We build driverless transport systems for factories and warehouses, and fit our own fleet software to the vehicles we buy in. We need an autonomous low-lift pallet truck that collects loads from the floor, carries them indoors and sets them down unattended.

1. Quantity: 150 trucks a year.
2. Payload: 2,000 kg, with its centre 600 mm from the face that the load stands against.
3. Loads: 800 x 1,200 mm pallets to EN 13698, entered from the short side through openings 100 mm high, with the forks spanning 540 mm. Also open-bottomed pallets and boxes up to 1,000 mm deep. A fitter may change a truck from one to the other.
4. Lift: at least 100 mm, within 6 s fully laden, with the load kept level.
5. Travel: 5 km/h laden on level concrete with hollows up to 3 mm. Stop within 2 m from full speed.
6. Size: no longer than 2,000 mm, no wider than the 800 mm pallet, no higher than 2,200 mm, and at most 650 kg. Empty, it must turn within a radius of 1.9 m.
7. Navigation: it must see all round over a load 1,500 mm high on raised forks, and find pallet openings by itself.
8. Safety: ISO 3691-4, stop functions to PL d. No gap that closes on a finger between moving parts.
9. Supply: 24 V. One eight-hour shift between charges, travelling for half of it; recharged within 4 h.
10. Service: an operator can cut off and padlock the battery without tools. Body covers come off without disturbing the navigation sensors.

The maker has sheet-metal, machining, welding, plastics-forming, painting and assembly shops, and regular suppliers of castings, forgings, mouldings, gears, heat treatment, hydraulics and electronics.

## Design

**What 100 mm of opening leaves**

The pallet opening rules the layout. With 15 mm to spare above, the lowered forks stand 85 mm high. A load roller takes nearly all of that: I choose Ø84, so nothing can be stacked over it. The fork itself must rise off its rollers.

The first option is a cylinder in each fork, pushing a rocker that carries the rollers. Near the bottom of the stroke each fork puts about 8.6 kN on its rollers. The rocker's arm is 135 mm and its crank 36 mm, or 34 mm across the push at that angle, so the push is 8.6 x 135 / 34 = 34 kN. At 180 bar that needs a bore of 49 mm, and the fork is only 49 mm high inside. The barrel doesn't fit.

So one ram stands in the body and lifts the fork frame at the heel, and a rod in each fork works the rocker. Two levers below and two links above, all 180 mm between pins, form a parallelogram that keeps the forks level. A crank on each lever pushes the rod. I place the cranks so that the distance between the rod's pins stays within 0.3 mm of 971 mm over the whole stroke. That is about 1 mm at the fork tip.

Heel and tip rise together, so the ram lifts everything: 2,000 kg plus about 250 kg of forks and battery, or 22 kN. On a Ø45 ram (1,590 mm²) that is 139 bar, and the relief valve is set at 180. The pump gives 3 l/min, or about 30 mm/s, so 120 mm takes 4 s. A check valve holds the load. It sits at the pump, so a hose-burst valve in the ram's port holds the load if the hose fails.

**Pieces that carry the 34 kN**

The rods are 30 mm square S355. Over 971 mm such a bar buckles at 148 kN. A left- and right-hand adjuster in each rod levels the tips on the finished truck. Its 17.6 mm necks are the thinnest section: 34,000 / 243 = 140 MPa, where C45 yields at about 300. Pins are Ø20, induction hardened, in filament-wound bushes 25 mm long. The heel pin sees about 35 kN, so 35,000 / (20 x 25) = 70 MPa, against 140 allowed. It bends under 17,500 x (21 - 6.25) = 258,000 N mm, or 330 MPa; tempered 42CrMo4 of this size yields at about 750.

The rocker has ribs, a hub and a thin-crowned crank in little room. At 300 a year I have it investment cast in 42CrMo4 and tempered. I estimate 430 MPa in it at rated load, to be confirmed by test. Each fork stands on two rollers in a tandem that follows the floor. With the forks up, when the rollers stand nearest the load, a roller takes about 4.6 kN on two 6204 bearings, 2.3 kN each, against a static rating of about 6.5 kN.

The forks are 6 mm S355 channels, doubled by 10 mm bars along their sides. The belly round the rocker comes down to 15 mm off the floor; the rest of the blade clears it by 30.

**Driving and turning**

Two fixed wheels driven at different speeds would turn the truck about their own axle, and the load rollers would have to slide sideways. One driven and steered wheel avoids that. It turns ±110°, so at 90° the truck pivots about its rollers. The far corner of the nose then sweeps about 1.64 m.

The wheel is Ø254 x 75. Rolling resistance at 1.5 % of 2,560 kg is 377 N. The motor gives 5.58 N m x 21.3 x 0.95 = 113 N m, or 890 N at the tread.

For steering, 2,000 kg in a 1,000 mm box puts about 7.9 kN on the wheel, and in an 800 mm box about 9.3 kN. The gearbox is rated for 1,000 kg, or 9.8 kN, so boxes less than about 750 mm deep have to be lighter. Turning on the spot takes roughly 0.6 x 9,300 N x 75/4 mm = 105 N m. The steering motor gives 1.28 x 250 x 0.85 = 272 N m.

The ring gear and pinion need their 150 mm centres held. Welding would move bores in the deck, so they sit in a loose 12 mm plate. Its bearing seat and pinion bores are milled in one set-up, and it is pinned and clamped under the deck.

A single wheel amidships needs steadying. Two sprung castors carry about 600 N each. By estimate the drive wheel keeps 3.1 kN empty. A 3 mm hollow costs it 4 springs x 28 N/mm x 3 mm = 0.34 kN.

**Seeing over the load**

A 1,500 mm load on raised forks reaches 1,705 mm. A lidar on the hood, at about 880, would look straight into it. I put it on an arch with its base at 1,884 mm. A sheet guard shields its base on the fork side. It is 24 mm high, as a full-height one would cost about 120° of the view, so the head stands unshielded.

The arch's legs stand on the two scanner housings at the nose, outside the covers, then lean back over the hood. This leaves room for the control cabinet ahead of them, within the truck's length. Hood and lower cover part on the centre line, so their halves slide off sideways under the arch and the lidar stays put.

**Two kinds of load**

A bolted box 135 mm deep across the fork heels sets off loads up to 1,000 mm deep. The fork tips stand out 40 mm beyond the deepest of them. With its four screws out, 1,200 mm pallets run home against welded heel stops 75 mm deep. The forks then reach 45 mm under the far cross board.

**Making 150 a year**

That number doesn't pay for press tools. Frames are laser-cut plate, bent and welded, with pin holes reamed in line after welding. The hood is vacuum-formed ABS, both halves from one forming. Fork tips are cast. Motors, wheel gearbox, ram, pump, castors, cells and sensors are bought.

**Power and leads**

Eight 300 Ah lithium iron phosphate cells hold 25.6 V x 300 Ah = 7.7 kWh. Travel laden takes about 800 W and the controls 160 W. With half the shift spent moving, and something for steering and lifting, eight hours use about 5.2 kWh.

Five leads cross from the moving forks to the frame. They hang between clips 170 mm apart beside an upper link, so the clips keep their distance as the forks rise. The hose turns once, at R85 against a least radius of 75. The drive motor's leads make one free turn above its brake, which winds and unwinds with the steering.

**Assembly and access**

The frames are welded, reamed and coated. The linkage is built on the bench and pinned into the forks, and the battery goes in from above. Castors, gearbox and drive wheel go in from below, and the drive motor from the fork side. Then the two frames are joined at levers, links and ram, the mast and cabinet follow, and covers go on last. Lever and heel pins go in through plugged holes in the sides.

**Check against the brief**

- Payload: rod, pins, bushes and ram have margin by calculation. Forks and rockers are to be tested at rated load.
- Loads: met for pallets, with forks 85 mm high in the 100 and 540 over both. Open for boxes: those less than about 750 mm deep have to be lighter than 2,000 kg, for the wheel gearbox's sake. The buyer has to be asked whether heavier ones occur; if so, the gearbox must be rated above 1,000 kg. A 1,200 pallet can't be entered from its long side, as nothing helps the rollers over bottom boards.
- Lift: met, 120 mm in about 4 s, where 100 in 6 s is asked. The linkage keeps the tips level within about 1 mm.
- Speed: met, 6 km/h against 5, with 890 N at the tread for 377 N of resistance.
- Stopping: to be tested. Grip of about 2.9 kN gives 1.2 m of braking, plus 0.5 m for a response of 0.3 s.
- Hollows: met by calculation, with about 2.8 kN left on the drive wheel, or 2.4 kN once 3 mm of tyre has worn off. The 377 N then needs a grip of only 0.16.
- Length 1,833 mm, width 741 mm over the hatch hinges, height 1,958 mm: met, the limits being 2,000, 800 and 2,200.
- Mass: 560 kg, an estimate to be weighed.
- Turning radius: met, 1.64 m of the 1.9 allowed.
- View all round: met. The lidar stands above the load, and its guard ends 24 mm up, below the window, which starts at 26. The head is unshielded. Finding pallet openings, by a camera above the forks: to be tested.
- ISO 3691-4 and PL d: missed at the fork end, the rest to be assessed. Both safety scanners are at the nose, so the truck travels drive end first. When it backs into a pallet, the safety controller holds it to 0.3 m/s. Nothing detects people behind the forks: a safety-rated sensor for that end has to be worked out.
- Finger gaps: missed under the forks, where rockers and rollers fold back into the channels as the forks go down, and at the hood's two rear corners. At the truck's sides, guards lap the slot between the two frames and pass the skirt at 4 mm. Guards that move with the rockers and keep those gaps shut have to be worked out, perhaps at the cost of floor clearance. At the hood's rear corners the slot to the battery cover tapers to the 7 mm at the sides, and on the way it closes from about 18 mm to 12 as the forks come to half lift. A soft filler for each corner has to be worked out. Between the corners the hood's gaps stay wider than the 25 mm that ISO 13854 asks for a finger. The slot between its lip and the battery cover narrows from about 40 mm to 30; a lip 10 mm further in would leave 20. A 1,200 pallet's load stays 29 mm short of the lip, where heel stops 50 mm deep would leave 4. The roof runs level from its crest: 882 mm, less 6 of plastic and 845 for the raised cover, leaves 31. If it fell more than 6 mm toward the forks, it would leave less than 25.
- Supply: met, as eight 3.2 V cells make a 24 V battery.
- Shift: to be tested, with about 30 % in hand. Charging at 100 A takes 3 h plus balancing. A shift's 5.2 kWh goes back in about 2 h, so the 4 h are met.
- Isolation: met, by a padlockable quarter-turn switch behind a hatch.
- Covers: met, as they carry no navigation sensor and come off under the arch.

One upkeep job remains: as the drive tyre wears, a 3 mm shim has to come out over each castor.

The model that follows has neither the safety sensor for the fork end, nor the moving guards under the forks, nor the fillers at the hood's rear corners, and I won't release it without them.

design.py (build123d, millimetres) builds the pieces and their assembly, and ends with product, the parts list, where each made piece names the folder of its shop programs. Its other words: bodies: what moves as one, the first standing still; joins: how the copies of a body hold; joints: a tree, each at 0 in the pose drawn; stops: copies that meet at the end of a range; loops: pins that close a linkage; couples: gears, screws, belts and cables; rolls: how it runs on the floor; springs: their two ends; cables: drawn only; order: each copy with the way it comes from, and how far; show: about six seconds of the product at work; along: threaded on before the wire is fixed; carries: the load of its use; yearly: how many are made in a year; spec: the ratings, loads, sizes and flows of such a product; drives: what moves each axis; tools: tool points with their payload. Part 1 of 6:

FILE: design.py
"""Autonomous low-lift pallet truck, 2,000 kg, with a sensor arch on its nose."""

import functools
import math

from build123d import *


# x runs from the fork face toward the tips. The forks stand at half lift, the drive wheel straight ahead.
SIDES = {"left": -1, "right": 1}

# Forks
FORK_L, FORK_W, FORK_H, FORK_T, FORK_BEND = 1175, 164, 55, 6, 18
FORK_Y = 188  # 540 over both forks, for an EN 13698 pallet
FORK_LOW, STROKE = 85, 120
FORK_TOP = FORK_LOW + STROKE / 2
FORK_BELLY, TIP_H = 70, 34  # lowered, the belly clears the floor by 15
FORK_HEEL, HEEL_SLOT, STIFFENER_T = -160, (-45, 60), 10
NUT_RELIEF = (-20, 18)  # end and width: the heel slot runs on between the heel lugs
TIP_X = FORK_L - FORK_W / 2
WINDOW_X, WINDOW_W = (700, 1052), 104  # over the rollers
EYE_THREAD, EYE_L, EYE_SUNK, TIP_EYE, TIP_PAD = 12, 50, 5, (74, -24), 24

# Lift linkage: levers and upper links make a parallelogram; a crank on each lever pushes its rocker down
LINK_L, LINK_T, LUG_T, LUG_GAP = 180, 25, 12, 30
THRUST_WASHER = (20.2, 32, 2)  # chosen to the measured gaps, to centre each lever, link and rod with 1 mm of play
PIN_D, PIN_PLAY, BUSH_OD, PIN_HEAD, ACCESS_D, LUG_LEAD = 20, 0.04, 24, (28, 6), 32, 1
PIN_FLAT, KEEPER, KEEPER_GAP, PIN_THREAD, PIN_TAP = 11, (8, 18), 1, 8, 12
BUSH_PRESS = 0.055  # in an H7 seat
PIN_SHIM = (20.1, 28, 2)  # under the circlip, chosen to the measured width over the welded, coated lugs
CLIP_T, GROOVE_D, GROOVE_W, PIN_END, PIN_TAPER = 1.2, 19, 1.3, 8, (2, 5)  # DIN 471, and a tapered nose that draws the holes into line
STACK = LUG_GAP + 2 * LUG_T
LUG_Y = (LUG_GAP + LUG_T) / 2
LEVER_PIN = (-300, 164)
HEEL_PIN = (LEVER_PIN[0] + LINK_L, LEVER_PIN[1])
HEAD_PIN = (-260, 740)
TOWER_PIN = (HEAD_PIN[0] - LINK_L, HEAD_PIN[1])
RAM_PIN = (HEAD_PIN[0], 400)
CRANK = (-18, -51.5)
CRANK_PIN = (HEEL_PIN[0] + CRANK[0], HEEL_PIN[1] + CRANK[1])
ROCKER_PIN, ROCKER_L, ROCKER_CRANK, CRANK_LEAN = (828, FORK_TOP - 54), 135, 36, 8
ROCKER_W, ROCKER_HUB, ROCKER_BOSS, ARM_T, ARM_BACK = 123, 15, 16, 12, (34, 8)
ROCKER_RIB, ROCKER_BUSH_L, CRANK_FILLET, ARM_FILLET = (22, 0, 14), 20, 4, 0.8
EYE_WALL, CROWN_R = 4.5, 26  # the crank's crown is thin over the bush, to stay under the fork's top, and thick on both flanks
ARM_Y = (ROCKER_W - ARM_T) / 2
ROD_PIN = (ROCKER_PIN[0] + ROCKER_CRANK * math.sin(math.radians(CRANK_LEAN)), ROCKER_PIN[1] + ROCKER_CRANK * math.cos(math.radians(CRANK_LEAN)))
ROLLER_D, ROLLER_W, TANDEM_PITCH, TANDEM_T, TANDEM_R, AXLE_L = 84, 70, 100, 12, 18, 74
TANDEM_PIN_D, TANDEM_BUSH, TANDEM_THREAD, AXLE_THREAD, AXLE_TAP = 16, 18, 12, 10, 16
BEARING, SHIM_T = (20, 47, 14), 1.5  # 6204; the shims leave 1 mm of end float
AXLE_D = BEARING[0] - 0.01  # g6: the outer rings turn
ROCKER_DIP = math.degrees(math.asin((ROCKER_PIN[1] - ROLLER_D / 2) / ROCKER_L))
TANDEM_PIN = (ROCKER_PIN[0] + ROCKER_L * math.cos(math.radians(ROCKER_DIP)), ROLLER_D / 2)
ROCKER_EYE = (ROCKER_CRANK * math.sin(math.radians(CRANK_LEAN - ROCKER_DIP)), ROCKER_CRANK * math.cos(math.radians(CRANK_LEAN - ROCKER_DIP)))
ROCKER_CROWN = [along * (1 + (BUSH_OD / 2 + EYE_WALL - CROWN_R) / ROCKER_CRANK) for along in ROCKER_EYE]
CRANK_BACK = ROCKER_CROWN[0] - CROWN_R
SHAFT_L, SHAFT_LOCK_Y, SHAFT_LOCK_D = FORK_W - 2, 30, 6
CLEVIS_H, CLEVIS_L, CLEVIS_SLOT, CLEVIS_LOCK_D = 32, 76, 50, 4
ROD_W, ROD_DROP, ROD_SET, EAR_LAP = LUG_GAP, 4.5, 54, 60  # square bar, slung under the fork's top: 34 kN at most, against 148 kN to buckle it
ROD_THREAD, ROD_PITCH, ROD_TAP, ROD_NUT = 20, 1.5, 30, (30, 10)
ADJUSTER_END, ADJUSTER_IN, ADJUSTER_HEX, ADJUSTER_RELIEF = 38, 22, (24, 12), (17.6, 3)
ADJUSTER_L = 2 * ADJUSTER_END + ADJUSTER_HEX[1]
ROD_SPAN = math.sqrt(math.dist(CRANK_PIN, ROD_PIN) ** 2 - ROD_DROP**2)
ROD_START = CLEVIS_L + ADJUSTER_L - 2 * ADJUSTER_IN
ROD_L = round(ROD_SPAN - ROD_START - ROD_SET)
RAM_D, BARREL_D, BARREL_L, RAM_FLOOR = 45, 57, 240, 40
HOSE_D, HOSE_BEND, HOSE_NUT, FERRULE = 13, 85, (19, 18), (20, 30)  # EN 857 1SC DN6, 225 bar, least radius 75
HOSE_X, HOSE_Y, HOSE_Z, HOSE_HOLE, NIPPLE_L = -296, 50, 609, 30, 22  # it rises beside the ram and turns once, toward the pump

# Drive frame
BODY_W, NOSE_X, NOSE_R, FRAME_REAR = 695, -540, 106, -232
SKIRT_T, SKIRT_LOW = 8, 30
DECK_Z, DECK_T, DECK_INSET, DECK_HOLE, NOSE_HOLE = 352, 20, 4, 180, 58
DECK_TOP = DECK_Z + DECK_T
DRIVE_PLATE_T, DRIVE_PLATE_R, DRIVE_PLATE_LOBE, SLEW_SEAT = 12, 125, 35, 3
DRIVE_PLATE_Z = DECK_Z - DRIVE_PLATE_T
DRIVE_PIN, DRIVE_PINS = (8, 30), [(-345, s * 124) for s in SIDES.values()]
DECK_WAY, WAY_D, SKIRT_WAY, SKIRT_WAY_D = (-466, -307), 34, (-230, 170), 24
WEB_X, WEB_T, WEB_LOW, SHELF_T, SHELF_Z = -345, 8, 135, 12, (214, 296)
WEB_Y = FORK_Y - STACK / 2
REAR_BEAM = (90, 12)
CHEEK_Y, CHEEK_X, ROOF_T, ROOF_END, ROOF_WING = FORK_Y + STACK / 2, (-520, -250), 6, -350, 335
CHEEK_WAY, CHEEK_WINDOW = (-470, 665), (72, 64, 16)
CASTOR_AT, CASTOR_D, CASTOR_W, CASTOR_H, CASTOR_TRAIL = (-432, 245), 100, 40, 128, 32
CASTOR_PLATE, CASTOR_HOLES, CASTOR_SHIM, CASTOR_SHIMS = (104, 100, 5), (80, 76), 3, 3  # a shim comes out for each 3 mm that the drive tyre wears
CARRIER_T, CASTOR_DROOP, CASTOR_BUMP = 12, 6, 14
CASTOR_POST_PITCH, CASTOR_POST_THREAD, CASTOR_POST_TAP, CASTOR_PIN, CASTOR_BUSH = 60, 10, 18, (6, 36), (23, 10)
CARRIER_Z = CASTOR_H + CASTOR_SHIMS * CASTOR_SHIM
CARRIER_TOP = CARRIER_Z + CARRIER_T
CASTOR_POST_L = DECK_Z - CASTOR_BUMP - CARRIER_TOP
CASTOR_PIN_Z = SHELF_Z[1] + SHELF_T + CASTOR_DROOP + CASTOR_PIN[0] / 2
# Two springs of 28 N/mm put 600 N on each castor. Empty, the drive wheel keeps 3.1 kN, and 2.6 kN in a hollow of 4 mm
SPRING_WIRE, SPRING_OD, SPRING_COILS, SPRING_FREE, SPRING_L = 4.5, 34.5, 5.5, 76, SHELF_Z[0] - CARRIER_TOP

# Drive-and-steer unit
STEER_X, STEER_RANGE = -385, 110
WHEEL_D, WHEEL_W, WHEEL_PCD, WHEEL_BOLTS = 254, 75, 80, 5
GEARBOX_RATIO, HELICAL, COUNTER_Y = 21.3, 3.5, 72
SLEW_BORE, SLEW_OD, SLEW_H, SLEW_RACE, SLEW_STEP, SLEW_INNER_PCD, SLEW_OUTER_PCD, SLEW_BOLTS = 122, 226, 34, 174, 3, 140, 208, 8
MODULE, RING_TEETH, PINION_TEETH, GEAR_W, BACKLASH, GEARHEAD_RATIO = 2.5, 100, 20, 25, 0.15, 50
SLEW_Z = DRIVE_PLATE_Z + SLEW_SEAT - SLEW_H - SLEW_STEP
GEAR_Z = SLEW_Z - GEAR_W
GEARBOX_BOSS, GEAR_RECESS_D, GEAR_RECESS = 164, 166, 12  # the gearbox is bolted up into a recess of the ring gear
GEARBOX_SEAT = GEAR_Z + GEAR_RECESS
PINION_AT = (STEER_X + 90, 120)  # 150 between centres
ANGLE_AT, ANGLE_PCD, ANGLE_FLANGE, ANGLE_GEAR_W = (PINION_AT[0], -PINION_AT[1]), 66, 4, 10  # a second pinion turns the encoder that reads the wheel's own angle
PINION_WASHER, PINION_SCREW, PINION_SHORT = (9, 28, 3), 8, 2
PINION_HUB, PINION_L, PINION_BORE, KEY_W, KEY_TOP, SET_SCREW_Z = 38, 41, 20, 6, 12.8, 33  # DIN 6885 keyway
GEARHEAD_NOSE, GEARHEAD_HOLES, GEARHEAD_H, SERVO_W, SERVO_L, SERVO_PCD = 56, 68, 78, 60, 125, 70
FLANGE_D, FLANGE_H, FLANGE_SPIGOT, FLANGE_SINK, FLANGE_TAP, FLAG_T, FLAG_R, FLAG_W, FLAG_ANGLE = 170, 43, 5, 12, 22, 5, 142, 36, 210
MOTOR_PILOT, MOTOR_PCD, MOTOR_D, MOTOR_L, BRAKE_D, BRAKE_H, BRAKE_PCD, ENCODER_H, ENCODER_PCD = 110, 145, 124, 190, 130, 52, 112, 32, 70
MOTOR_Z = SLEW_Z + SLEW_H + FLANGE_H + FLAG_T
COIL_R, COIL_Z, COIL_END_Y = 61, (648, 678), -135  # the motor's leads make one free turn above the brake, between two clips
LEAD_CLIP, LEAD_CLIP_W, LEAD_CLIP_T, LEAD_CLIP_SCREW, LEAD_CLIP_Z, LEAD_TAB_T = (25, 30), 15, 2, 21, 30, 6
MOTOR_PLUG_R = BRAKE_D / 2 + 1 + LEAD_CLIP[1] / 2
STOP_R, STOP_D, LIMIT_R, LIMIT_PITCH = 128, 12, 132, 18
LIMIT_ANGLE = STEER_RANGE + 2 + math.degrees(math.asin(FLAG_W / 2 / LIMIT_R))
STOP_ANGLE = STEER_RANGE + 7 + math.degrees(math.asin((FLAG_W + STOP_D) / 2 / STOP_R))

# Battery housing and battery
SKIRT_GAP = 4  # takes up the two weldments' scatter and the levers' play, and is too narrow for a finger
BOX_W, BOX_FRONT, BOX_T, BOX_R, BOX_LOW, BOX_TOP = BODY_W + 2 * SKIRT_GAP, -216, 6, 36, 103, 785
BULKHEAD_T, FLOOR_Z, FLOOR_T, CROSS_T, CROSS_FRONT = 10, 285, 8, 12, -280
BOX_IN = BOX_W / 2 - BOX_T
GAP_GUARD_X, GAP_GUARD_LOW = (FRAME_REAR - 8, -186), 125  # laps the skirt by 8 at least, so that no gap closes on a finger
BUFFER_X, BUFFER_Y, BUFFER_H, BUFFER_T, BUFFER_R = 135, FORK_Y + FORK_W / 2, 140, 4, 10  # the load stop across the fork heels
BUFFER_LIP, BUFFER_SCREWS, BUFFER_ACCESS = 48, [(y, z) for y in (-238, 238) for z in (35, 105)], 18
HEEL_STOP, HEEL_STOP_T = (75, 130), 20  # inside the load stop
BUFFER_WINDOW, BUFFER_WINDOW_Z, HEEL_EYE_Z = (200, 100, 10), 68, 32  # above the forks
PALLET_CAMERA, PALLET_CAMERA_Z, PALLET_LENS = (80, 40, 40), 85, (64, 22, 8)
SENSOR_BOX, SENSOR_BOX_X, FLOOR_WAY, FLOOR_WAY_D = (80, 44, 20), -130, (-174, -330), 24  # under the battery floor
CELL, CELLS, CELL_POLES, POLE_H, BATTERY_X = (180, 76, 450), 8, 100, 8, -101.5
CELL_PAD, LINER_T = 2, 1  # foam takes up the cells' scatter and swelling; with the liner it keeps their cases apart and off the tray
CELL_PITCH = CELL[1] + CELL_PAD
TRAY_T, LINK_BAR, CLAMP_W, CLAMP_T, CLAMP_Y, CLAMP_SCREW_X = 2, (24, 3), 60, 4, 1.5 * CELL_PITCH, -232
HOLD_BAR, HOLD_BAR_X, HOLD_SCREW_PITCH = (20, 516, 12), -180, 36  # of laminate, over all eight cells: no metal touches their cases
HOLD_STRIP_T, HOLD_SQUEEZE = 4, 1  # foam under the bar presses on every cell, with 500 N in all
TRAY = (CELL[0] + 1 + 2 * (LINER_T + TRAY_T), CELLS * CELL_PITCH + CELL_PAD + 2 * TRAY_T, CELL[2] + LINER_T + TRAY_T)
TRAY_Z = FLOOR_Z + FLOOR_T
CELL_TOP = TRAY_Z + TRAY[2]
HOLD_BAR_Z = CELL_TOP + HOLD_STRIP_T - HOLD_SQUEEZE
HOLD_BAR_TOP = HOLD_BAR_Z + HOLD_BAR[2]
GUIDE_T, GUIDE_Z, GUIDE_PLAY = 8, (330, 690), 2
# The leads cross the lift in one free span, beside the upper link and nearly as long, so its ends stay 170 apart within 1 mm
SPAN_X, SPAN_Y, SPAN_SAG, SPAN_TAB_W = (-240, -410), -298, 18, 20
SPAN_Z = BOX_TOP - CROSS_T - LEAD_CLIP[1] / 2
SPAN_CLIP_X = (SPAN_X[0] + LEAD_CLIP_W / 2, SPAN_X[1] - LEAD_CLIP_W / 2)
BMS, BMS_Z = (110, 150, 26), 330
SENSE_D, SENSE_PITCH, SENSE_X, SENSE_Y, SENSE_RING = 1.6, 1.8, -130, -324, (11.6, 0.75, 21)  # nine cores of 0.5 mm2 side by side, and their ring terminals

# Covers
HOOD_W, HOOD_NOSE, HOOD_REAR, HOOD_LOW, HOOD_T, HOOD_EDGE, HOOD_DRAFT = 740, -554, 41, 380, 3, 20, 1
HOOD_NOSE_R, HOOD_REAR_R, HOOD_PEAK, HOOD_PEAK_R, HOOD_TAIL, SLOPE = 118, 42, (-289, 882), 60, (HOOD_REAR + 30, 882), 31
HOOD_WAVE = [(-620, HOOD_LOW), (-437, HOOD_LOW, 60), (-282, 497, 80), (-192, 710, 70), (60, 710)]
HOOD_SCREWS = [(u, y) for y in (-130, -50, 50, 130) for u in (35, 165)]  # up the slope and across
SEAM, TONGUE, TONGUE_X = 1, (132, 70), (-202, -68)  # hood and lower cover part on the centre line, and come off sideways under the mast
COVER_T, COVER_LOW, COVER_REAR, COVER_Y = 4, 185, -228, 360
SLEEVE_D, SLEEVE_HOLE, SLEEVE_FLANGE = 9, 10, 1
COVER_SCREWS, BUMPER_AT = [(y, z) for y in (-130, -50, 50, 130) for z in (235, 325)], (-275, 320)
JACKET_T, JACKET_LOW, JACKET_ARCH = 2, 269, 395
JACKET_HUMP = [(-237, 302), (-195, 324, 30), (-128, JACKET_LOW, 70), (-60, JACKET_LOW)]
JACKET_FRONT, JACKET_Y = COVER_REAR - 5, COVER_Y - COVER_T - 2  # it slides behind the lower cover, so that no gap closes on a finger
JACKET_SCREWS = [(y, z) for y in (-250, 250) for z in (430, 680)]
HATCH = [(-428, 627, 5), (-283, 627, 5), (-283, 828, 5), (-303, 828, 10), (-428, 753, 6)]
HATCH_GAP, HATCH_LEDGE, HATCH_FRAME_T, HINGE_Z, HINGE_L, HINGE_W, HINGE_T, HINGE_HOLES = 1, 4, 3, (660, 806), 36, 36, 1.5, (22, 24)
HINGE_X = HATCH[1][0]
LATCH_AT, LATCH, LATCH_HOLE, LATCH_THROW, LATCH_BITE, LATCH_RAMP = (-393, 703), (46, 26), (40, 20), 8, 3, 4
SOCKET_GUARD_Y, SOCKET_GUARD_T, SOCKET_GUARD_X, SOCKET_GUARD_LOW = -336, 4, (-446, -268), 590  # screens the power wiring from the hatch
SOCKET_GUARD_FLANGE, SOCKET_GUARD_SCREWS = (96, 236, 46), [(u, -310) for u in (192, 226)]  # up the slope and across
CHARGE_AT, CHARGE_BODY, CHARGE_SCREW_PITCH = (-322, 662), (46, 38, 46), 60  # behind the hatch
ISOLATOR_AT, ISOLATOR, ISOLATOR_BOSS, ISOLATOR_HOLES, ISOLATOR_STUD_PITCH = (-392, 662), (60, 34), 50, 48, 30  # beside it

# Mast: bent tubes, butt-welded, on the fork side, and a cable duct of sheet ahead of it
LEG_Y, LEG_T, HOOP_D, HOOP_WALL, HOOP_R = 190, 2, 45, 3, 100
LEG_W = HOOP_D + 2 * LEG_T
MAST_FOOT, HOOP_SEAM, ARCH_SPRING, MAST_TOP, ARCH_R = 378, 1090, 1760, 1880, 75
LEG_FRONT, LEG_BACK = -372, -284
SPINE = [(-596, MAST_FOOT), (-596, 555, HOOP_R), (-568, 858, HOOP_R), (LEG_BACK, 1029, HOOP_R), (LEG_BACK, ARCH_SPRING)]
LEG_FACE = [(-651, MAST_FOOT), (-646, 898, 150), (LEG_FRONT, 1063, 80), (LEG_FRONT, ARCH_SPRING)]
LEG_SCREW_Z, LEG_SCREW_IN, RAIL_W, RAIL_T = (516, 667, 821, 940, 1018, 1268, 1424, 1597, 1730), 14, 22, 4
GLAND_Z, GLAND_THREAD, GLAND_H, DUCT_X, DUCT_GROMMET, BEAM_GROMMET = 1335, 32, 35, -338, 30, 16
GLAND_HOLES, GLAND_HOLE_D, GLAND_PCD = 6, 6.4, 14
BEAM_X, BEAM_Z, BEAM_DEEP, BEAM_T = -306, (1030, 1095), 46, 3
CAMERA_AT, CAMERA_PITCH, CAMERA_DIP = (-331, 80), 116, 8  # it looks out over the hood
FOOT_X, FOOT_Y, FOOT_W, FOOT_L, FOOT_T, FOOT_PLATE, FOOT_BEAD, FOOT_HOLES = -594, 235, 94, 140, 4, 12, 3, (44, 84)
GUARD_X, GUARD_W, GUARD_T, GUARD_Z, GUARD_ROOF, SPACER_T = -655, 126, 6, (103, 185), 10, 25
SOLE_Z = GUARD_Z[1] + GUARD_ROOF + SPACER_T
SCANNER_X, SCANNER_D, SCANNER_LOW, SCANNER_TOP, SCANNER_SCREW_PITCH, SCANNER_SCREW_Z = -588, 72, 57, 158, 56, sum(GUARD_Z) / 2
LIDAR_X, LIDAR_D, LIDAR_H, LIDAR_PCD, LIDAR_PLATE_T = -314, 86, 74, 64, 4
LIDAR_SCREWS = [(x, y) for x in (-354, -318) for y in (-56, 56)]
SPOT_PITCH = 98
CLINCH_HOLE = {4: 5.4, 5: 6.4}  # self-clinching nuts, for threads in thin sheet

# Cabinet
CAB_BACK, CAB_FRONT, CAB_W, CAB_Z, CAB_T, CAB_LIP, DOOR_H, DOOR_GAP = -392, -613, 486, (1156, 1542), 2, 24, 14, 2
CAB_H, CAB_MID = CAB_Z[1] - CAB_Z[0], sum(CAB_Z) / 2
CAB_RAIL_Z, CAB_RAIL_H = (1200, 1500), 30
CAB_LUG_Z, CAB_LUG_H, CAB_LUG_T = (1160, 1510), 44, 20
GUSSET_T, GUSSET_FOOT, GUSSET_SCREW_PITCH = 6, (44, 46, 4), (24, 26)
GUSSET_Z = CAB_Z[0] - GUSSET_FOOT[1] / 2
SIDE_X, SIDE_Z, SIDE_WINDOW = (-611, -408), (1176, 1537), (-594, -426, 1196, 1516)
SIDE_SCREWS = [(-602, 1185), (-417, 1185), (-602, 1320), (-417, 1320), (-417, 1527), (-573, 1527)]
LOUVRE, LOUVRE_X, LOUVRE_Z, LOUVRE_PITCH, LOUVRES = (92, 13, 5), -504, 1432, 23, 4
LAMP_AT, LAMP, LAMP_PITCH, LAMP_FLUTE = (-510, 1369), (112, 40, 10), 92, 7
STOP_AT, KEY_AT, BUTTON_HOLE = (-574, 1257), (-456, 1223), 22.3  # IEC 60947-5-1 panel hole
ANTENNAS, SOUNDER_AT = {"Long antenna": (-408, -205, 140), "Short antenna": (-526, -190, 114)}, (-562, -218)
FAN_AT, FAN_W, FAN_H, FAN_HOLES = (-535, 60), 80, 25, 71.5
DOOR_POSTS = [(y, z) for y in (-200, 200) for z in (CAB_Z[0] + 15, CAB_Z[1] - 15)]
SCREEN, SCREEN_HOLE, SCREEN_SCREWS, SCREEN_Z = (212, 152), (184, 124), (200, 140), 1385
PLATE, PLATE_POSTS, POST_H, POST_HOLE = (320, 334, 3), (296, 310), 16, 7.1
COMPUTER_AT, COMPUTER = (-20, 86), (200, 110, 60)  # on the mounting plate
DIN_AT, DIN_L, DIN_PITCH = (-70, -55), 160, 130  # EN 60715 rail, 35 x 7.5
DIN_UNITS = {"Safety controller": (-38, 68, 110), "Network switch": (18, 36, 90), "DC converter": (58, 40, 100)}
BOARD_AT, BOARD, BOARD_HOLES, BOARD_POST_H, BOARD_POST_HOLE = (86, -62), (100, 80, 2), (90, 70), 10, 4.2
BOARD_PLUGS = {"supply": (-32, 31), "signals": (-4, 31), "drives": (17, 31), "spot": (32, 31), "right lamp": (-22, -31), "fan": (-11, -31), "left lamp": (22, -31), "sounder": (33, -31)}

# Power panel on the left tower cheek and power pack on the right one: places, then length, width and height
PANEL_T, PANEL_Z, PANEL_BOLTS, EAR, EAR_T = 6, (380, 648), [(-345, 530), (-411, 632)], 12, 5
PANEL_UNITS = {"Traction controller": ([(-428, 447)], (150, 120, 56)), "Steering controller": ([(-461, 567)], (90, 90, 40)),
               "Main contactor": ([(-295, 541), (-295, 477)], (48, 60, 60)), "Pump contactor": ([(-295, 413)], (48, 60, 60)), "Fuse block": ([(-299, 610)], (70, 70, 34))}
CONNECTOR_AT, CONNECTOR, CONNECTOR_PLUG_L, CONNECTOR_POLES, CONNECTOR_SCREWS = (-374, 560), (52, 70, 25), 50, 26, [(0, 12), (0, 32)]
SAFETY_AT, SAFETY_CASE = (-466, 555), (80, 70, 50)  # inside the left cheek, its sockets upward
SAFETY_PORTS = {"bus": (-30, 20), "first contactor": (-15, 20), "second contactor": (0, 20), "charger": (15, 20), "drive": (30, 20), "angle": (-30, 36), "forks": (0, 36), "speed": (15, 36), "brake": (30, 36)}
LIFT_SENSORS = [(-325, TOWER_PIN[1] + s * 59) for s in (-1, 1)]  # the upper link reaches each 6 mm before the stroke ends
LIFT_SENSOR_L, LIFT_SENSOR_PLUG, LIFT_SENSOR_GAP = 45, 10, 2  # set to half its range, with the link in the middle of its play
LIFT_SENSOR_FACE = LIFT_SENSOR_GAP - LUG_T - (LUG_GAP - LINK_T) / 2
LIFT_SENSOR_TAIL = LIFT_SENSOR_FACE + LIFT_SENSOR_L + LIFT_SENSOR_PLUG
PACK_AT, PACK_D, PACK_BOLTS = (-340, 595), 112, (136, 56)


# Sketches and blanks that the pieces are drawn from

def rounded(points, closed=False):
    """Lines through the points, each (Vector, radius), with arcs at the corners."""
    ends = []
    for k, (p, r) in enumerate(points):
        if not r:
            ends.append((p, p, p))
            continue
        a, b = (points[k - 1][0] - p).normalized(), (points[(k + 1) % len(points)][0] - p).normalized()
        half = math.radians(a.get_angle(b)) / 2
        ends.append((p + a * (r / math.tan(half)), p + (a + b).normalized() * (r / math.sin(half) - r), p + b * (r / math.tan(half))))
    edges = []
    for k, (start, middle, end) in enumerate(ends):
        if (start - end).length > 1e-6:
            edges.append(Edge.make_three_point_arc(start, middle, end))
        if (closed or k + 1 < len(ends)) and (end - (onward := ends[(k + 1) % len(ends)][0])).length > 1e-6:
            edges.append(Edge.make_line(end, onward))
    return Wire(edges)


def corners(path):
    return [(Vector(c[0], c[1]), c[2] if len(c) > 2 else 0) for c in path]


def facing_up(wire):
    face = Face(wire)
    return face if face.normal_at().Z > 0 else -face


def outline(*path):
    """A face through corners (x, y) or (x, y, radius)."""
    return facing_up(rounded(corners(path), closed=True))


def oblong(x0, x1, y0, y1, radius=0):
    return outline((x0, y0, radius), (x1, y0, radius), (x1, y1, radius), (x0, y1, radius))


def centred(length, width, radius=0, at=(0, 0)):
    return oblong(at[0] - length / 2, at[0] + length / 2, at[1] - width / 2, at[1] + width / 2, radius)


def beside(path, gap, closed=False):
    """The path moved to its left by gap; its radii stay concentric."""
    points, moved = corners(path), []
    for k, (p, r) in enumerate(points):
        first, last = not closed and k == 0, not closed and k == len(points) - 1
        out = (p - points[k - 1][0] if last else points[(k + 1) % len(points)][0] - p).normalized()
        into = out if first else (p - points[k - 1][0]).normalized()
        q = p + Vector(-into.Y - out.Y, into.X + out.X) * (gap / (1 + into.dot(out)))
        moved.append((q.X, q.Y, max(r - math.copysign(1, into.cross(out).Z) * gap, 0) if r else 0))
    return moved


def band(path, thickness):
    """The section of a bent sheet: one face runs along the path, the metal lies to its left."""
    return outline(*path, *reversed(beside(path, thickness)))


def hull(*discs):
    """A face wrapped round discs (x, y, radius), given anticlockwise."""
    def tangent(a, b):
        return math.atan2(b[1] - a[1], b[0] - a[0]) - math.acos((a[2] - b[2]) / math.dist(a[:2], b[:2]))

    def on(disc, angle):
        return (disc[0] + disc[2] * math.cos(angle), disc[1] + disc[2] * math.sin(angle))

    edges = []
    for k, disc in enumerate(discs):
        onward = discs[(k + 1) % len(discs)]
        start, end = tangent(discs[k - 1], disc), tangent(disc, onward)
        edges += [Edge.make_three_point_arc(on(disc, start), on(disc, start + (end - start) % math.tau / 2), on(disc, end)), Edge.make_line(on(disc, end), on(onward, end))]
    return facing_up(Wire(edges))


def gear_face(teeth):
    """A spur gear of 20 degrees, with a tooth on +x."""
    pitch = MODULE * teeth / 2
    base, root, tip = pitch * math.cos(math.radians(20)), pitch - 1.25 * MODULE, pitch + MODULE

    def half(r):
        involute = [math.tan(a) - a for a in (math.radians(20), math.acos(min(base / r, 1)))]
        return math.degrees((math.pi * MODULE / 2 - BACKLASH) / (2 * pitch) + involute[0] - involute[1])

    low = max(base, root)
    radii, edges = [low + (tip - low) * k / 4 for k in range(5)], []
    for k in range(teeth):
        mid = 360 * k / teeth
        for way in (-1, 1):
            edges.append(Edge.make_spline([polar(r, mid + way * half(r)) for r in radii]))
            if low > root:
                edges.append(Edge.make_line(polar(root, mid + way * half(low)), polar(low, mid + way * half(low))))
        edges.append(Edge.make_three_point_arc(polar(tip, mid - half(tip)), polar(tip, mid), polar(tip, mid + half(tip))))
        edges.append(Edge.make_three_point_arc(polar(root, mid + half(low)), polar(root, mid + 180 / teeth), polar(root, mid + 360 / teeth - half(low))))
    return facing_up(Wire(edges))


def polar(radius, degrees, about=(0, 0)):
    return (about[0] + radius * math.cos(math.radians(degrees)), about[1] + radius * math.sin(math.radians(degrees)))


def circle_of(diameter, count, start=0, about=(0, 0)):
    return [polar(diameter / 2, start + 360 * k / count, about) for k in range(count)]


def four(length, width, about=(0, 0)):
    return [(about[0] + i * length / 2, about[1] + j * width / 2) for i in (-1, 1) for j in (-1, 1)]


def two(pitch, about=(0, 0)):
    return [(about[0] + i * pitch / 2, about[1]) for i in (-1, 1)]


def block(x0, x1, y0, y1, z0, z1):
    return Solid.make_box(x1 - x0, y1 - y0, z1 - z0, Plane((x0, y0, z0)))


def rod(diameter, start, end):
    way = Vector(end) - Vector(start)
    return Solid.make_cylinder(diameter / 2, way.length, Plane(start, z_dir=way))


def disc(diameter, z0, z1, at=(0, 0)):
    return rod(diameter, (*at, z0), (*at, z1))


def slab(face, z0, z1):
    return Solid.extrude(Pos(0, 0, z0) * face, (0, 0, z1 - z0))


def hexagon(across, z0, z1):
    return slab(outline(*circle_of(across / math.cos(math.pi / 6), 6)), z0, z1)


def turned(*profile):
    """Revolves a profile of (radius, z) about z."""
    revolve(Plane.XZ * outline(*profile), Axis.Z)


def drill(diameter, spots, plane=Plane.XY, span=(-60, 60)):
    """Holes square to the plane."""
    add([plane * disc(diameter, *span, spot) for spot in spots], mode=Mode.SUBTRACT)


def countersink(size, spots, z, way=1):
    """The seat of an ISO 10642 screw in the face at z."""
    add([Solid.make_cone(1.12 * size, size / 2, 0.62 * size, Plane((*spot, z), z_dir=(0, 0, -way))) for spot in spots], mode=Mode.SUBTRACT)


def lead_in(diameter, spots, z0, z1, size=0.5):
    """Chamfers both mouths of bores along z."""
    add([Solid.make_cone(diameter / 2 + size, diameter / 2, size, Plane((*spot, z), z_dir=(0, 0, way))) for spot in spots for z, way in ((z0, 1), (z1, -1))], mode=Mode.SUBTRACT)


def folded_tray(length, width, height, t):
    """A base with four walls folded up at an inner radius of t."""
    x, y, r = length / 2, width / 2, 2 * t
    extrude(Plane.XZ * band([(-x, height), (-x, 0, r), (x, 0, r), (x, height)], t), y - r, both=True)
    extrude(Plane.YZ * band([(-y, height), (-y, 0, r), (y, 0, r), (y, height)], t), x - r, both=True)
    for s in (-1, 1):  # the walls meet corner to corner
        add(block(*sorted((s * x, s * (x - t))), t + 0.2 - y, y - t - 0.2, r + t, height))
        add(block(t + 0.2 - x, x - t - 0.2, *sorted((s * y, s * (y - t))), r + t, height))


def on_leg(inset, z):
    """The point at height z that lies inset behind a mast leg's front face."""
    line = rounded(corners(beside(LEG_FACE, -inset)))
    low, high = 0, 1
    for _ in range(24):
        middle = (low + high) / 2
        low, high = (middle, high) if (line @ middle).Y < z else (low, middle)
    return (round((line @ low).X, 1), z)


def under_roof(x, depth):
    """The point at x that lies depth under the outside of the hood's slope."""
    return (x, HOOD_PEAK[1] + (x - HOOD_PEAK[0]) * math.tan(math.radians(SLOPE)) - depth / math.cos(math.radians(SLOPE)))


LEG_SCREWS = [on_leg(LEG_SCREW_IN, z) for z in LEG_SCREW_Z]
ROOF_START = under_roof(CHEEK_X[0], HOOD_T + ROOF_T)
ROOF = Plane((ROOF_START[0], 0, ROOF_START[1]), x_dir=(1, 0, math.tan(math.radians(SLOPE))), z_dir=(-math.tan(math.radians(SLOPE)), 0, 1))
HOOD_SIDE = Location((0, -HOOD_W / 2, HOOD_LOW), (90 - HOOD_DRAFT, 0, 0)) * Pos(0, -HOOD_LOW, 0)
HINGE_SCREWS = [[(HINGE_X + s * HINGE_HOLES[0] / 2, z + j * HINGE_HOLES[1] / 2) for z in HINGE_Z for j in (-1, 1)] for s in (-1, 1)]
LIMITS = [Pos(STEER_X, 0) * Rot(0, 0, FLAG_ANGLE + s * LIMIT_ANGLE) * Pos(LIMIT_R, 0) for s in (-1, 1)]
LIMIT_SCREWS = [tuple((at * Pos(x, y)).position)[:2] for at in LIMITS for x, y in two(LIMIT_PITCH)]
STOPS = [polar(STOP_R, FLAG_ANGLE + s * STOP_ANGLE, (STEER_X, 0)) for s in (-1, 1)]
SLEW_OUTER_HOLES = circle_of(SLEW_OUTER_PCD, SLEW_BOLTS, 180 / SLEW_BOLTS, (STEER_X, 0))
SLEW_INNER_HOLES = circle_of(SLEW_INNER_PCD, SLEW_BOLTS, 180 / SLEW_BOLTS)
MOTOR_HOLES = circle_of(MOTOR_PCD, 4, 45)
ANGLE_SCREWS = circle_of(ANGLE_PCD, 3, 180)


def ears(size, at=(0, 0)):
    """The screw holes in the two ears of a cased unit."""
    return two(size[0] + EAR, at) if size[1] < 100 else four(size[0] + EAR, size[1] - 2 * EAR, at)


# Drive frame

def make_skirt():
    y = BODY_W / 2
    with BuildPart() as skirt:
        add(slab(band([(FRAME_REAR, y), (NOSE_X, y, NOSE_R), (NOSE_X, -y, NOSE_R), (FRAME_REAR, -y)], SKIRT_T), SKIRT_LOW, DECK_Z))
        extrude(Plane.XZ * outline((-330, SKIRT_LOW), (-272, SKIRT_LOW, 60), (FRAME_REAR + 10, 112), (FRAME_REAR + 10, 0), (-330, 0)), BODY_W, both=True, mode=Mode.SUBTRACT)
        drill(ACCESS_D, [LEVER_PIN], Plane.XZ, (-BODY_W, BODY_W))  # the lever pins go in here
        drill(6, COVER_SCREWS, Plane.YZ.offset(NOSE_X))
        drill(SKIRT_WAY_D, [SKIRT_WAY], Plane.YZ.offset(NOSE_X))  # for the mast's cables, inside the scanner guard
    return skirt.part


def make_deck():
    x, y, r = NOSE_X + DECK_INSET, BODY_W / 2 - DECK_INSET, NOSE_R - DECK_INSET
    with BuildPart() as deck:
        extrude(outline((x, -y, r), (FRAME_REAR, -y, 6), (FRAME_REAR, y, 6), (x, y, r)), DECK_T)
        drill(DECK_HOLE, [(STEER_X, 0)])
        drill(9, SLEW_OUTER_HOLES)
        drill(NOSE_HOLE, [PINION_AT, ANGLE_AT])
        drill(DRIVE_PIN[0], DRIVE_PINS)
        drill(6, four(GEARHEAD_HOLES, GEARHEAD_HOLES, PINION_AT))
        drill(STOP_D, STOPS)
        drill(4, LIMIT_SCREWS + circle_of(ANGLE_PCD, 3, 180, ANGLE_AT))
        drill(WAY_D, [DECK_WAY])
    return deck.part


def make_drive_plate():
    """Centres the slewing bearing and both pinions. It is never welded: two pins place it under the deck, and the bearing's screws clamp it there."""
    axis, pinions = [(STEER_X, 0)], [ANGLE_AT, PINION_AT]
    with BuildPart() as plate:
        extrude(hull((STEER_X, 0, DRIVE_PLATE_R), *[(*spot, DRIVE_PLATE_LOBE) for spot in pinions]), DRIVE_PLATE_T)
        drill(DECK_HOLE, axis)
        drill(SLEW_OD, axis, span=(0, SLEW_SEAT))
        add(Solid.make_cone(SLEW_OD / 2 + 0.5, SLEW_OD / 2, 0.5, Plane((STEER_X, 0, 0))), mode=Mode.SUBTRACT)  # the seat's lead-in
        drill(GEARHEAD_NOSE, pinions)
        lead_in(GEARHEAD_NOSE, pinions, 0, DRIVE_PLATE_T)
        drill(9, SLEW_OUTER_HOLES)
        drill(DRIVE_PIN[0], DRIVE_PINS)
    return plate.part


def make_frame_web():
    with BuildPart() as web:
        extrude(oblong(WEB_Y - 8, BODY_W / 2 - SKIRT_T, WEB_LOW, DECK_Z), WEB_T)
    return web.part


def make_rear_beam():  # carries the ram's thrust out to the levers, and screens the steering gears
    with BuildPart() as beam:
        extrude(oblong(SKIRT_T - BODY_W / 2, BODY_W / 2 - SKIRT_T, DECK_Z - REAR_BEAM[0], DECK_Z), REAR_BEAM[1])
    return beam.part


def make_castor_shelf():  # two, one above the other, guide a castor's posts
    x, y, seats = NOSE_X + SKIRT_T, BODY_W / 2 - SKIRT_T, two(CASTOR_POST_PITCH, CASTOR_AT)
    with BuildPart() as shelf:
        extrude(outline((x, WEB_Y), (WEB_X, WEB_Y), (WEB_X, y), (x, y, NOSE_R - SKIRT_T + 1)), SHELF_T)
        drill(CASTOR_BUSH[0], seats)
        lead_in(CASTOR_BUSH[0], seats, 0, SHELF_T)
        drill(WAY_D, [(DECK_WAY[0], -DECK_WAY[1])])
    return shelf.part


def make_castor_carrier():
    with BuildPart() as carrier:
        extrude(centred(*CASTOR_PLATE[:2], 8), CARRIER_T)
        drill(8, four(*CASTOR_HOLES))
        drill(10.5, two(CASTOR_POST_PITCH))
        countersink(CASTOR_POST_THREAD, two(CASTOR_POST_PITCH), 0, -1)
    return carrier.part


def make_castor_shim():
    with BuildPart() as shim:
        extrude(centred(*CASTOR_PLATE[:2], 8), CASTOR_SHIM)
        drill(9, four(*CASTOR_HOLES))
    return shim.part


def make_castor_post():  # its top meets the deck at full bump, its cross pin the upper shelf at full droop
    with BuildPart() as post:
        plain_pin(CASTOR_POST_L)
        drill(CASTOR_POST_THREAD, [(0, 0)], span=(0, CASTOR_POST_TAP))
        drill(8.5, [(0, 0)], span=(0, CASTOR_POST_TAP + 6))
        drill(CASTOR_PIN[0], [(0, CASTOR_PIN_Z - CARRIER_TOP)], Plane.XZ)
    return post.part


def make_castor_spring():
    return make_ring(SPRING_OD - 2 * SPRING_WIRE, SPRING_OD, SPRING_L)


def lug(*path):
    """A plate round a reamed pin hole at its origin."""
    with BuildPart() as plate:
        extrude(outline(*path), LUG_T)
        drill(PIN_D, [(0, 0)])
        lead_in(PIN_D, [(0, 0)], 0, LUG_T, LUG_LEAD)
    return plate.part


def make_lever_lug():
    web, deck = WEB_X + WEB_T - LEVER_PIN[0], DECK_Z - LEVER_PIN[1]
    return lug((web, -26), (26, -26, 24), (50, deck), (web, deck))


def make_ram_lug():
    deck = DECK_TOP - RAM_PIN[1]
    return lug((-24, deck), (24, deck), (24, 24, 22), (-24, 24, 22))


def make_link_lug():
    top = [(x, under_roof(TOWER_PIN[0] + x, HOOD_T + ROOF_T)[1] - TOWER_PIN[1]) for x in (40, -36)]
    return lug((-36, -24, 20), (24, -24, 22), *top)


def tower_cheek():
    """Carries an upper link, the hood and what is screwed to its outer face."""
    front, rear = CHEEK_X
    with BuildPart() as cheek:
        extrude(outline((front, DECK_TOP), (rear, DECK_TOP), (rear, 636, 6), (-305, 642, 10), (-305, 822, 10), under_roof(ROOF_END + 12, HOOD_T + ROOF_T), ROOF_START), LUG_T)
        drill(PIN_D, [TOWER_PIN])
        lead_in(PIN_D, [TOWER_PIN], 0, LUG_T, LUG_LEAD)
        add(slab(centred(*CHEEK_WINDOW, CHEEK_WAY), 0, LUG_T), mode=Mode.SUBTRACT)
        add(slab(centred(2 * ACCESS_D, ACCESS_D, ACCESS_D / 2, (RAM_PIN[0] + ACCESS_D / 2, RAM_PIN[1])), 0, LUG_T), mode=Mode.SUBTRACT)  # lets the reamer through to the ram's lugs
    return cheek.part


def make_left_cheek():
    with BuildPart() as cheek:
        add(tower_cheek())
        drill(8, PANEL_BOLTS)
        drill(12, LIFT_SENSORS)
        drill(5, ears(SAFETY_CASE, SAFETY_AT))
    return cheek.part


def make_right_cheek():
    with BuildPart() as cheek:
        add(tower_cheek())
        drill(8, four(*PACK_BOLTS, PACK_AT))
        drill(HOSE_HOLE, [(HOSE_X, HOSE_Z)])
    return cheek.part


def make_lead_tab():  # stands in from the left cheek, and carries the clip at the fixed end of the motor's leads
    with BuildPart() as tab:
        extrude(outline((LUG_T - CHEEK_Y - COIL_END_Y, -32), (12, -32, 6), (12, 12, 6), (LUG_T - CHEEK_Y - COIL_END_Y, 12)), LEAD_TAB_T)
        drill(6, [(0, -LEAD_CLIP_SCREW)])
    return tab.part


def make_span_tab():  # stands out from the left cheek, and carries the clip at the frame's end of the span across the lift
    x, end = SPAN_TAB_W / 2, SPAN_Y - 6
    with BuildPart() as tab:
        extrude(outline((-x, end, 6), (x, end, 6), (x, -CHEEK_Y), (-x, -CHEEK_Y)), LEAD_TAB_T)
        drill(6, [(0, SPAN_Y + LEAD_CLIP_SCREW)])
    return tab.part


def make_tower_roof():
    length = round((ROOF_END - CHEEK_X[0]) / math.cos(math.radians(SLOPE)))
    with BuildPart() as roof:
        extrude(oblong(0, length, -CHEEK_Y - 8, CHEEK_Y + 8, 6), ROOF_T)
        for s in SIDES.values():  # wings, on which the hood bears near its side walls
            extrude(outline((length - 90, s * CHEEK_Y), (length + 40, s * CHEEK_Y, 6), (length + 40, s * ROOF_WING, 10), (length - 10, s * ROOF_WING, 10)), ROOF_T)
        drill(6, HOOD_SCREWS)
        drill(5.5, SOCKET_GUARD_SCREWS)
        countersink(5, SOCKET_GUARD_SCREWS, ROOF_T)
    return roof.part


def make_socket_guard():  # hangs from the roof's left wing and carries the isolator and the charging socket
    (front, rear), (start, end, wide), y, t = SOCKET_GUARD_X, SOCKET_GUARD_FLANGE, SOCKET_GUARD_Y, SOCKET_GUARD_T
    fold = [(p.X, p.Z) for p in (ROOF.from_local_coords((u, 0, -4 * t)) for u in (start, end))]
    face = Plane.XZ.offset(-y)
    with BuildPart() as guard:
        extrude(ROOF * (Plane.YZ.offset(start) * band([(y + wide, 0), (y, 0, 2 * t), (y, -4 * t)], t)), end - start)
        extrude(face * outline((front, SOCKET_GUARD_LOW, 10), (rear, SOCKET_GUARD_LOW, 10), (rear, fold[1][1], 10), fold[1], fold[0], (front, fold[0][1] - 30, 20)), -t)
        add(face * slab(centred(CHARGE_BODY[0] + 1, CHARGE_BODY[1] + 1, 3, CHARGE_AT), -t, 0), mode=Mode.SUBTRACT)
        drill(4, two(CHARGE_SCREW_PITCH, CHARGE_AT), face)
        drill(ISOLATOR_BOSS + 1, [ISOLATOR_AT], face)
        drill(4.5, four(ISOLATOR_HOLES, ISOLATOR_HOLES, ISOLATOR_AT), face)
        drill(5, SOCKET_GUARD_SCREWS, ROOF, (-t, 0))
    return guard.part


def make_scanner_guard():
    y, tall = GUARD_W / 2, (GUARD_Z[1] - GUARD_Z[0]) / 2
    reach = NOSE_X + NOSE_R - math.sqrt(NOSE_R**2 - (FOOT_Y + y - GUARD_T - BODY_W / 2 + NOSE_R) ** 2)  # the outer leg meets the skirt's corner
    with BuildPart() as guard:
        add(slab(band([(reach - 0.1, y), (GUARD_X, y, 14), (GUARD_X, -y, 14), (NOSE_X, -y)], GUARD_T), -tall, tall))
        add([block(NOSE_X - 7, NOSE_X + 30, -GUARD_W, GUARD_W, z - 6, z + 6) for z in (-tall, tall)], mode=Mode.SUBTRACT)  # clears the lower cover, either way up
        drill(6.6, two(SCANNER_SCREW_PITCH), Plane.YZ.offset(GUARD_X), (-1, GUARD_T + 1))
    return guard.part


def make_scanner_roof():
    front, rear, y = GUARD_X - FOOT_X, FOOT_W / 2, GUARD_W / 2
    with BuildPart() as roof:
        extrude(outline((front, -y, 14), (rear, -y, 3), (rear, y, 3), (front, y, 14)), GUARD_ROOF)
        drill(11, four(*FOOT_HOLES))
        drill(WAY_D, [(0, 0)])
    return roof.part


# Steering

def make_ring_gear():
    with BuildPart() as gear:
        extrude(gear_face(RING_TEETH), GEAR_W)
        drill(SLEW_BORE, [(0, 0)])
        drill(GEAR_RECESS_D, [(0, 0)], span=(0, GEAR_RECESS))
        lead_in(SLEW_BORE, [(0, 0)], GEAR_RECESS, GEAR_W)
        drill(9, SLEW_INNER_HOLES)
    return gear.part


def make_steering_pinion():
    with BuildPart() as pinion:
        extrude(gear_face(PINION_TEETH), GEAR_W)
        turned((0, GEAR_W), (PINION_HUB / 2, GEAR_W), (PINION_HUB / 2, PINION_L - 1), (PINION_HUB / 2 - 1, PINION_L), (0, PINION_L))
        drill(PINION_BORE, [(0, 0)])
        lead_in(PINION_BORE, [(0, 0)], 0, PINION_L)
        add(block(0, KEY_TOP, -KEY_W / 2, KEY_W / 2, 0, PINION_L), mode=Mode.SUBTRACT)
        add(rod(6, (0, 0, SET_SCREW_Z), (-PINION_HUB, 0, SET_SCREW_Z)), mode=Mode.SUBTRACT)
    return pinion.part


def make_motor_flange():
    bore, spigot, rim = MOTOR_PILOT / 2, SLEW_BORE / 2 - 0.03, FLANGE_D / 2
    with BuildPart() as flange:
        turned((bore, -FLANGE_SPIGOT), (spigot - 1, -FLANGE_SPIGOT), (spigot, 1 - FLANGE_SPIGOT), (spigot, 0), (rim - 1, 0), (rim, 1), (rim, FLANGE_H - 1), (rim - 1, FLANGE_H), (bore + 0.5, FLANGE_H), (bore, FLANGE_H - 0.5))
        drill(9, SLEW_INNER_HOLES)
        drill(14, SLEW_INNER_HOLES, span=(FLANGE_H - FLANGE_SINK, FLANGE_H))
        drill(8, MOTOR_HOLES, span=(FLANGE_H - FLANGE_TAP, FLANGE_H))
        drill(6.8, MOTOR_HOLES)
    return flange.part


def make_steering_flag():
    """Its edge trips a limit sensor two degrees past the steering range, and meets a stop pin five degrees later."""
    with BuildPart() as flag:
        add(disc(FLANGE_D, 0, FLAG_T))
        extrude(Rot(0, 0, FLAG_ANGLE) * oblong(0, FLAG_R, -FLAG_W / 2, FLAG_W / 2, 4), FLAG_T)
        drill(MOTOR_PILOT + 1, [(0, 0)])
        drill(9, MOTOR_HOLES)
    return flag.part


# Fork frame

FORK_SECTION = [(FORK_W / 2, -FORK_BELLY - 1), (FORK_W / 2, 0, FORK_BEND), (-FORK_W / 2, 0, FORK_BEND), (-FORK_W / 2, -FORK_BELLY - 1)]
ROCKER_SEAT = (ROCKER_PIN[0], ROCKER_PIN[1] - FORK_TOP)

def make_fork():
    x = ROCKER_PIN[0]
    with BuildPart() as fork:
        extrude(Plane.YZ.offset(FORK_HEEL) * band(FORK_SECTION, FORK_T), TIP_X - FORK_HEEL)
        side = outline((FORK_HEEL, 1), (FORK_HEEL, -FORK_H), (x - 230, -FORK_H, 200), (x - 50, -FORK_BELLY, 200), (x + 50, -FORK_BELLY, 200), (TIP_X, -FORK_H), (TIP_X, 1))
        extrude(Plane.XZ * side, FORK_W, both=True, mode=Mode.INTERSECT)
        add(slab(oblong(*WINDOW_X, -WINDOW_W / 2, WINDOW_W / 2, 14), -FORK_T, 0), mode=Mode.SUBTRACT)
        add(slab(oblong(FORK_HEEL - 20, HEEL_SLOT[0], -HEEL_SLOT[1] / 2, HEEL_SLOT[1] / 2, 4), -FORK_T, 0), mode=Mode.SUBTRACT)  # for the lever
        add(slab(oblong(FORK_HEEL, NUT_RELIEF[0], -NUT_RELIEF[1] / 2, NUT_RELIEF[1] / 2, 8), -FORK_T, 0), mode=Mode.SUBTRACT)  # for the corners of the push rod's lock nut, forks down
        drill(BUSH_OD, [ROCKER_SEAT], Plane.XZ, (-FORK_W, FORK_W))  # one seat with the pivot block's
    return fork.part


def make_fork_stiffener():  # doubles a side wall from the heel to the pivot block
    x = ROCKER_PIN[0]
    with BuildPart() as bar:
        extrude(outline((FORK_HEEL, 2 - FORK_H), (x - 230, 2 - FORK_H), (x - 50, 4 - FORK_BELLY), (x - 50, -FORK_BEND), (FORK_HEEL, -FORK_BEND)), STIFFENER_T)
    return bar.part


def make_heel_cheek():  # laps a fork's side, and leads its moment into the battery housing
    front, low = BOX_FRONT + BULKHEAD_T, FORK_TOP - FORK_H + 4
    with BuildPart() as cheek:
        extrude(outline((FORK_HEEL, low, 10), (-BOX_T, low), (-BOX_T, FLOOR_Z), (front, FLOOR_Z), (front, 220, 20)), STIFFENER_T)
        drill(ACCESS_D, [HEEL_PIN])
    return cheek.part


def tip_body(wall=0):
    """The fork's section turned through a half circle, before the cut for a sole that rises toward the point."""
    r = FORK_W / 2 - wall
    with BuildPart() as tip:
        turned((0, -FORK_H - 1), (r, -FORK_H - 1), (r, -wall, FORK_BEND - wall), (0, -wall))
        add(block(-FORK_W, 0, -FORK_W, FORK_W, -FORK_W, 1), mode=Mode.SUBTRACT)
    return tip.part


def tip_hollow():
    return tip_body(FORK_T) - block(TIP_EYE[0], FORK_W, -TIP_PAD, TIP_PAD, -FORK_W, 0)


TIP_SOLE = Plane((0, 0, -FORK_H), x_dir=(FORK_W / 2, 0, FORK_H - TIP_H), z_dir=(TIP_H - FORK_H, 0, FORK_W / 2))


def make_fork_tip():
    with BuildPart() as tip:
        add(tip_body())
        add(tip_hollow(), mode=Mode.SUBTRACT)
        split(bisect_by=TIP_SOLE)
        drill(EYE_THREAD, [(0, TIP_EYE[1])], Plane.YZ, (0, FORK_W))
    return tip.part


def make_pivot_block():
    top, low = -ROCKER_SEAT[1] - FORK_BEND - 4, -ROCKER_SEAT[1] - FORK_BELLY
    with BuildPart() as plate:
        extrude(outline((-50, top, 4), (-50, 0, 6), (-28, low, 20), (28, low, 20), (50, 0, 6), (50, top, 4)), LUG_T)
        drill(BUSH_OD, [(0, 0)])
    return plate.part


def make_battery_housing():
    y = BOX_W / 2
    with BuildPart() as box:
        add(slab(band([(BOX_FRONT, -y), (0, -y, BOX_R), (0, y, BOX_R), (BOX_FRONT, y)], BOX_T), BOX_LOW, BOX_TOP))
        extrude(Plane.XZ * outline((BOX_FRONT - 6, 180), (-200, 150, 20), (-196, BOX_LOW, 22), (-150, BOX_LOW), (-150, 0), (BOX_FRONT - 6, 0)), BODY_W, both=True, mode=Mode.SUBTRACT)
        for s in SIDES.values():  # saddles over the forks
            extrude(Plane.YZ * centred(FORK_W + 0.6, 2 * FORK_H, FORK_BEND, (s * FORK_Y, FORK_TOP - FORK_H + 0.1)), 2 * BOX_T, both=True, mode=Mode.SUBTRACT)
        drill(ACCESS_D, [HEEL_PIN], Plane.XZ, (-BODY_W, BODY_W))  # the heel pins go in here
        drill(5, JACKET_SCREWS + ears(PALLET_CAMERA, (0, FORK_TOP + PALLET_CAMERA_Z)), Plane.YZ)
        drill(8, [(y, FORK_TOP + z) for y, z in BUFFER_SCREWS], Plane.YZ)
        drill(EYE_THREAD, [(0, FORK_TOP + HEEL_EYE_Z)], Plane.YZ)
        extrude(Plane.YZ * centred(*PALLET_LENS, (0, FORK_TOP + PALLET_CAMERA_Z)), -BOX_T, mode=Mode.SUBTRACT)
    return box.part


def make_gap_guard():
    """Carries the battery cover's lap on down, over the slot between skirt and housing."""
    front, rear = GAP_GUARD_X
    with BuildPart() as guard:
        extrude(outline((front, GAP_GUARD_LOW, 8), (rear, GAP_GUARD_LOW, 8), (rear, BOX_TOP), (front, BOX_TOP)), JACKET_T)
        extrude(jacket_hump(1), JACKET_T, mode=Mode.INTERSECT)
    return guard.part


BUFFER_PLAN = [(0, -BUFFER_Y, BUFFER_R), (BUFFER_X, -BUFFER_Y, BUFFER_R), (BUFFER_X, BUFFER_Y, BUFFER_R), (0, BUFFER_Y, BUFFER_R)]


def make_load_stop():
    """Sets a load up to 1000 deep off from the battery housing. It is unscrewed for 1200 pallets, which then meet the heel stops."""
    with BuildPart() as stop:
        extrude(band([(0, BUFFER_LIP - BUFFER_Y), *BUFFER_PLAN, (0, BUFFER_Y - BUFFER_LIP)], BUFFER_T), BUFFER_H - BUFFER_T)
        drill(9, BUFFER_SCREWS, Plane.YZ)
        drill(BUFFER_ACCESS, BUFFER_SCREWS, Plane.YZ.offset(BUFFER_X))  # for the driver
        extrude(Plane.YZ.offset(BUFFER_X) * centred(*BUFFER_WINDOW, (0, BUFFER_WINDOW_Z)), -BUFFER_T, mode=Mode.SUBTRACT)
    return stop.part


def make_load_stop_top():
    with BuildPart() as top:
        extrude(outline(*BUFFER_PLAN), BUFFER_T)
    return top.part
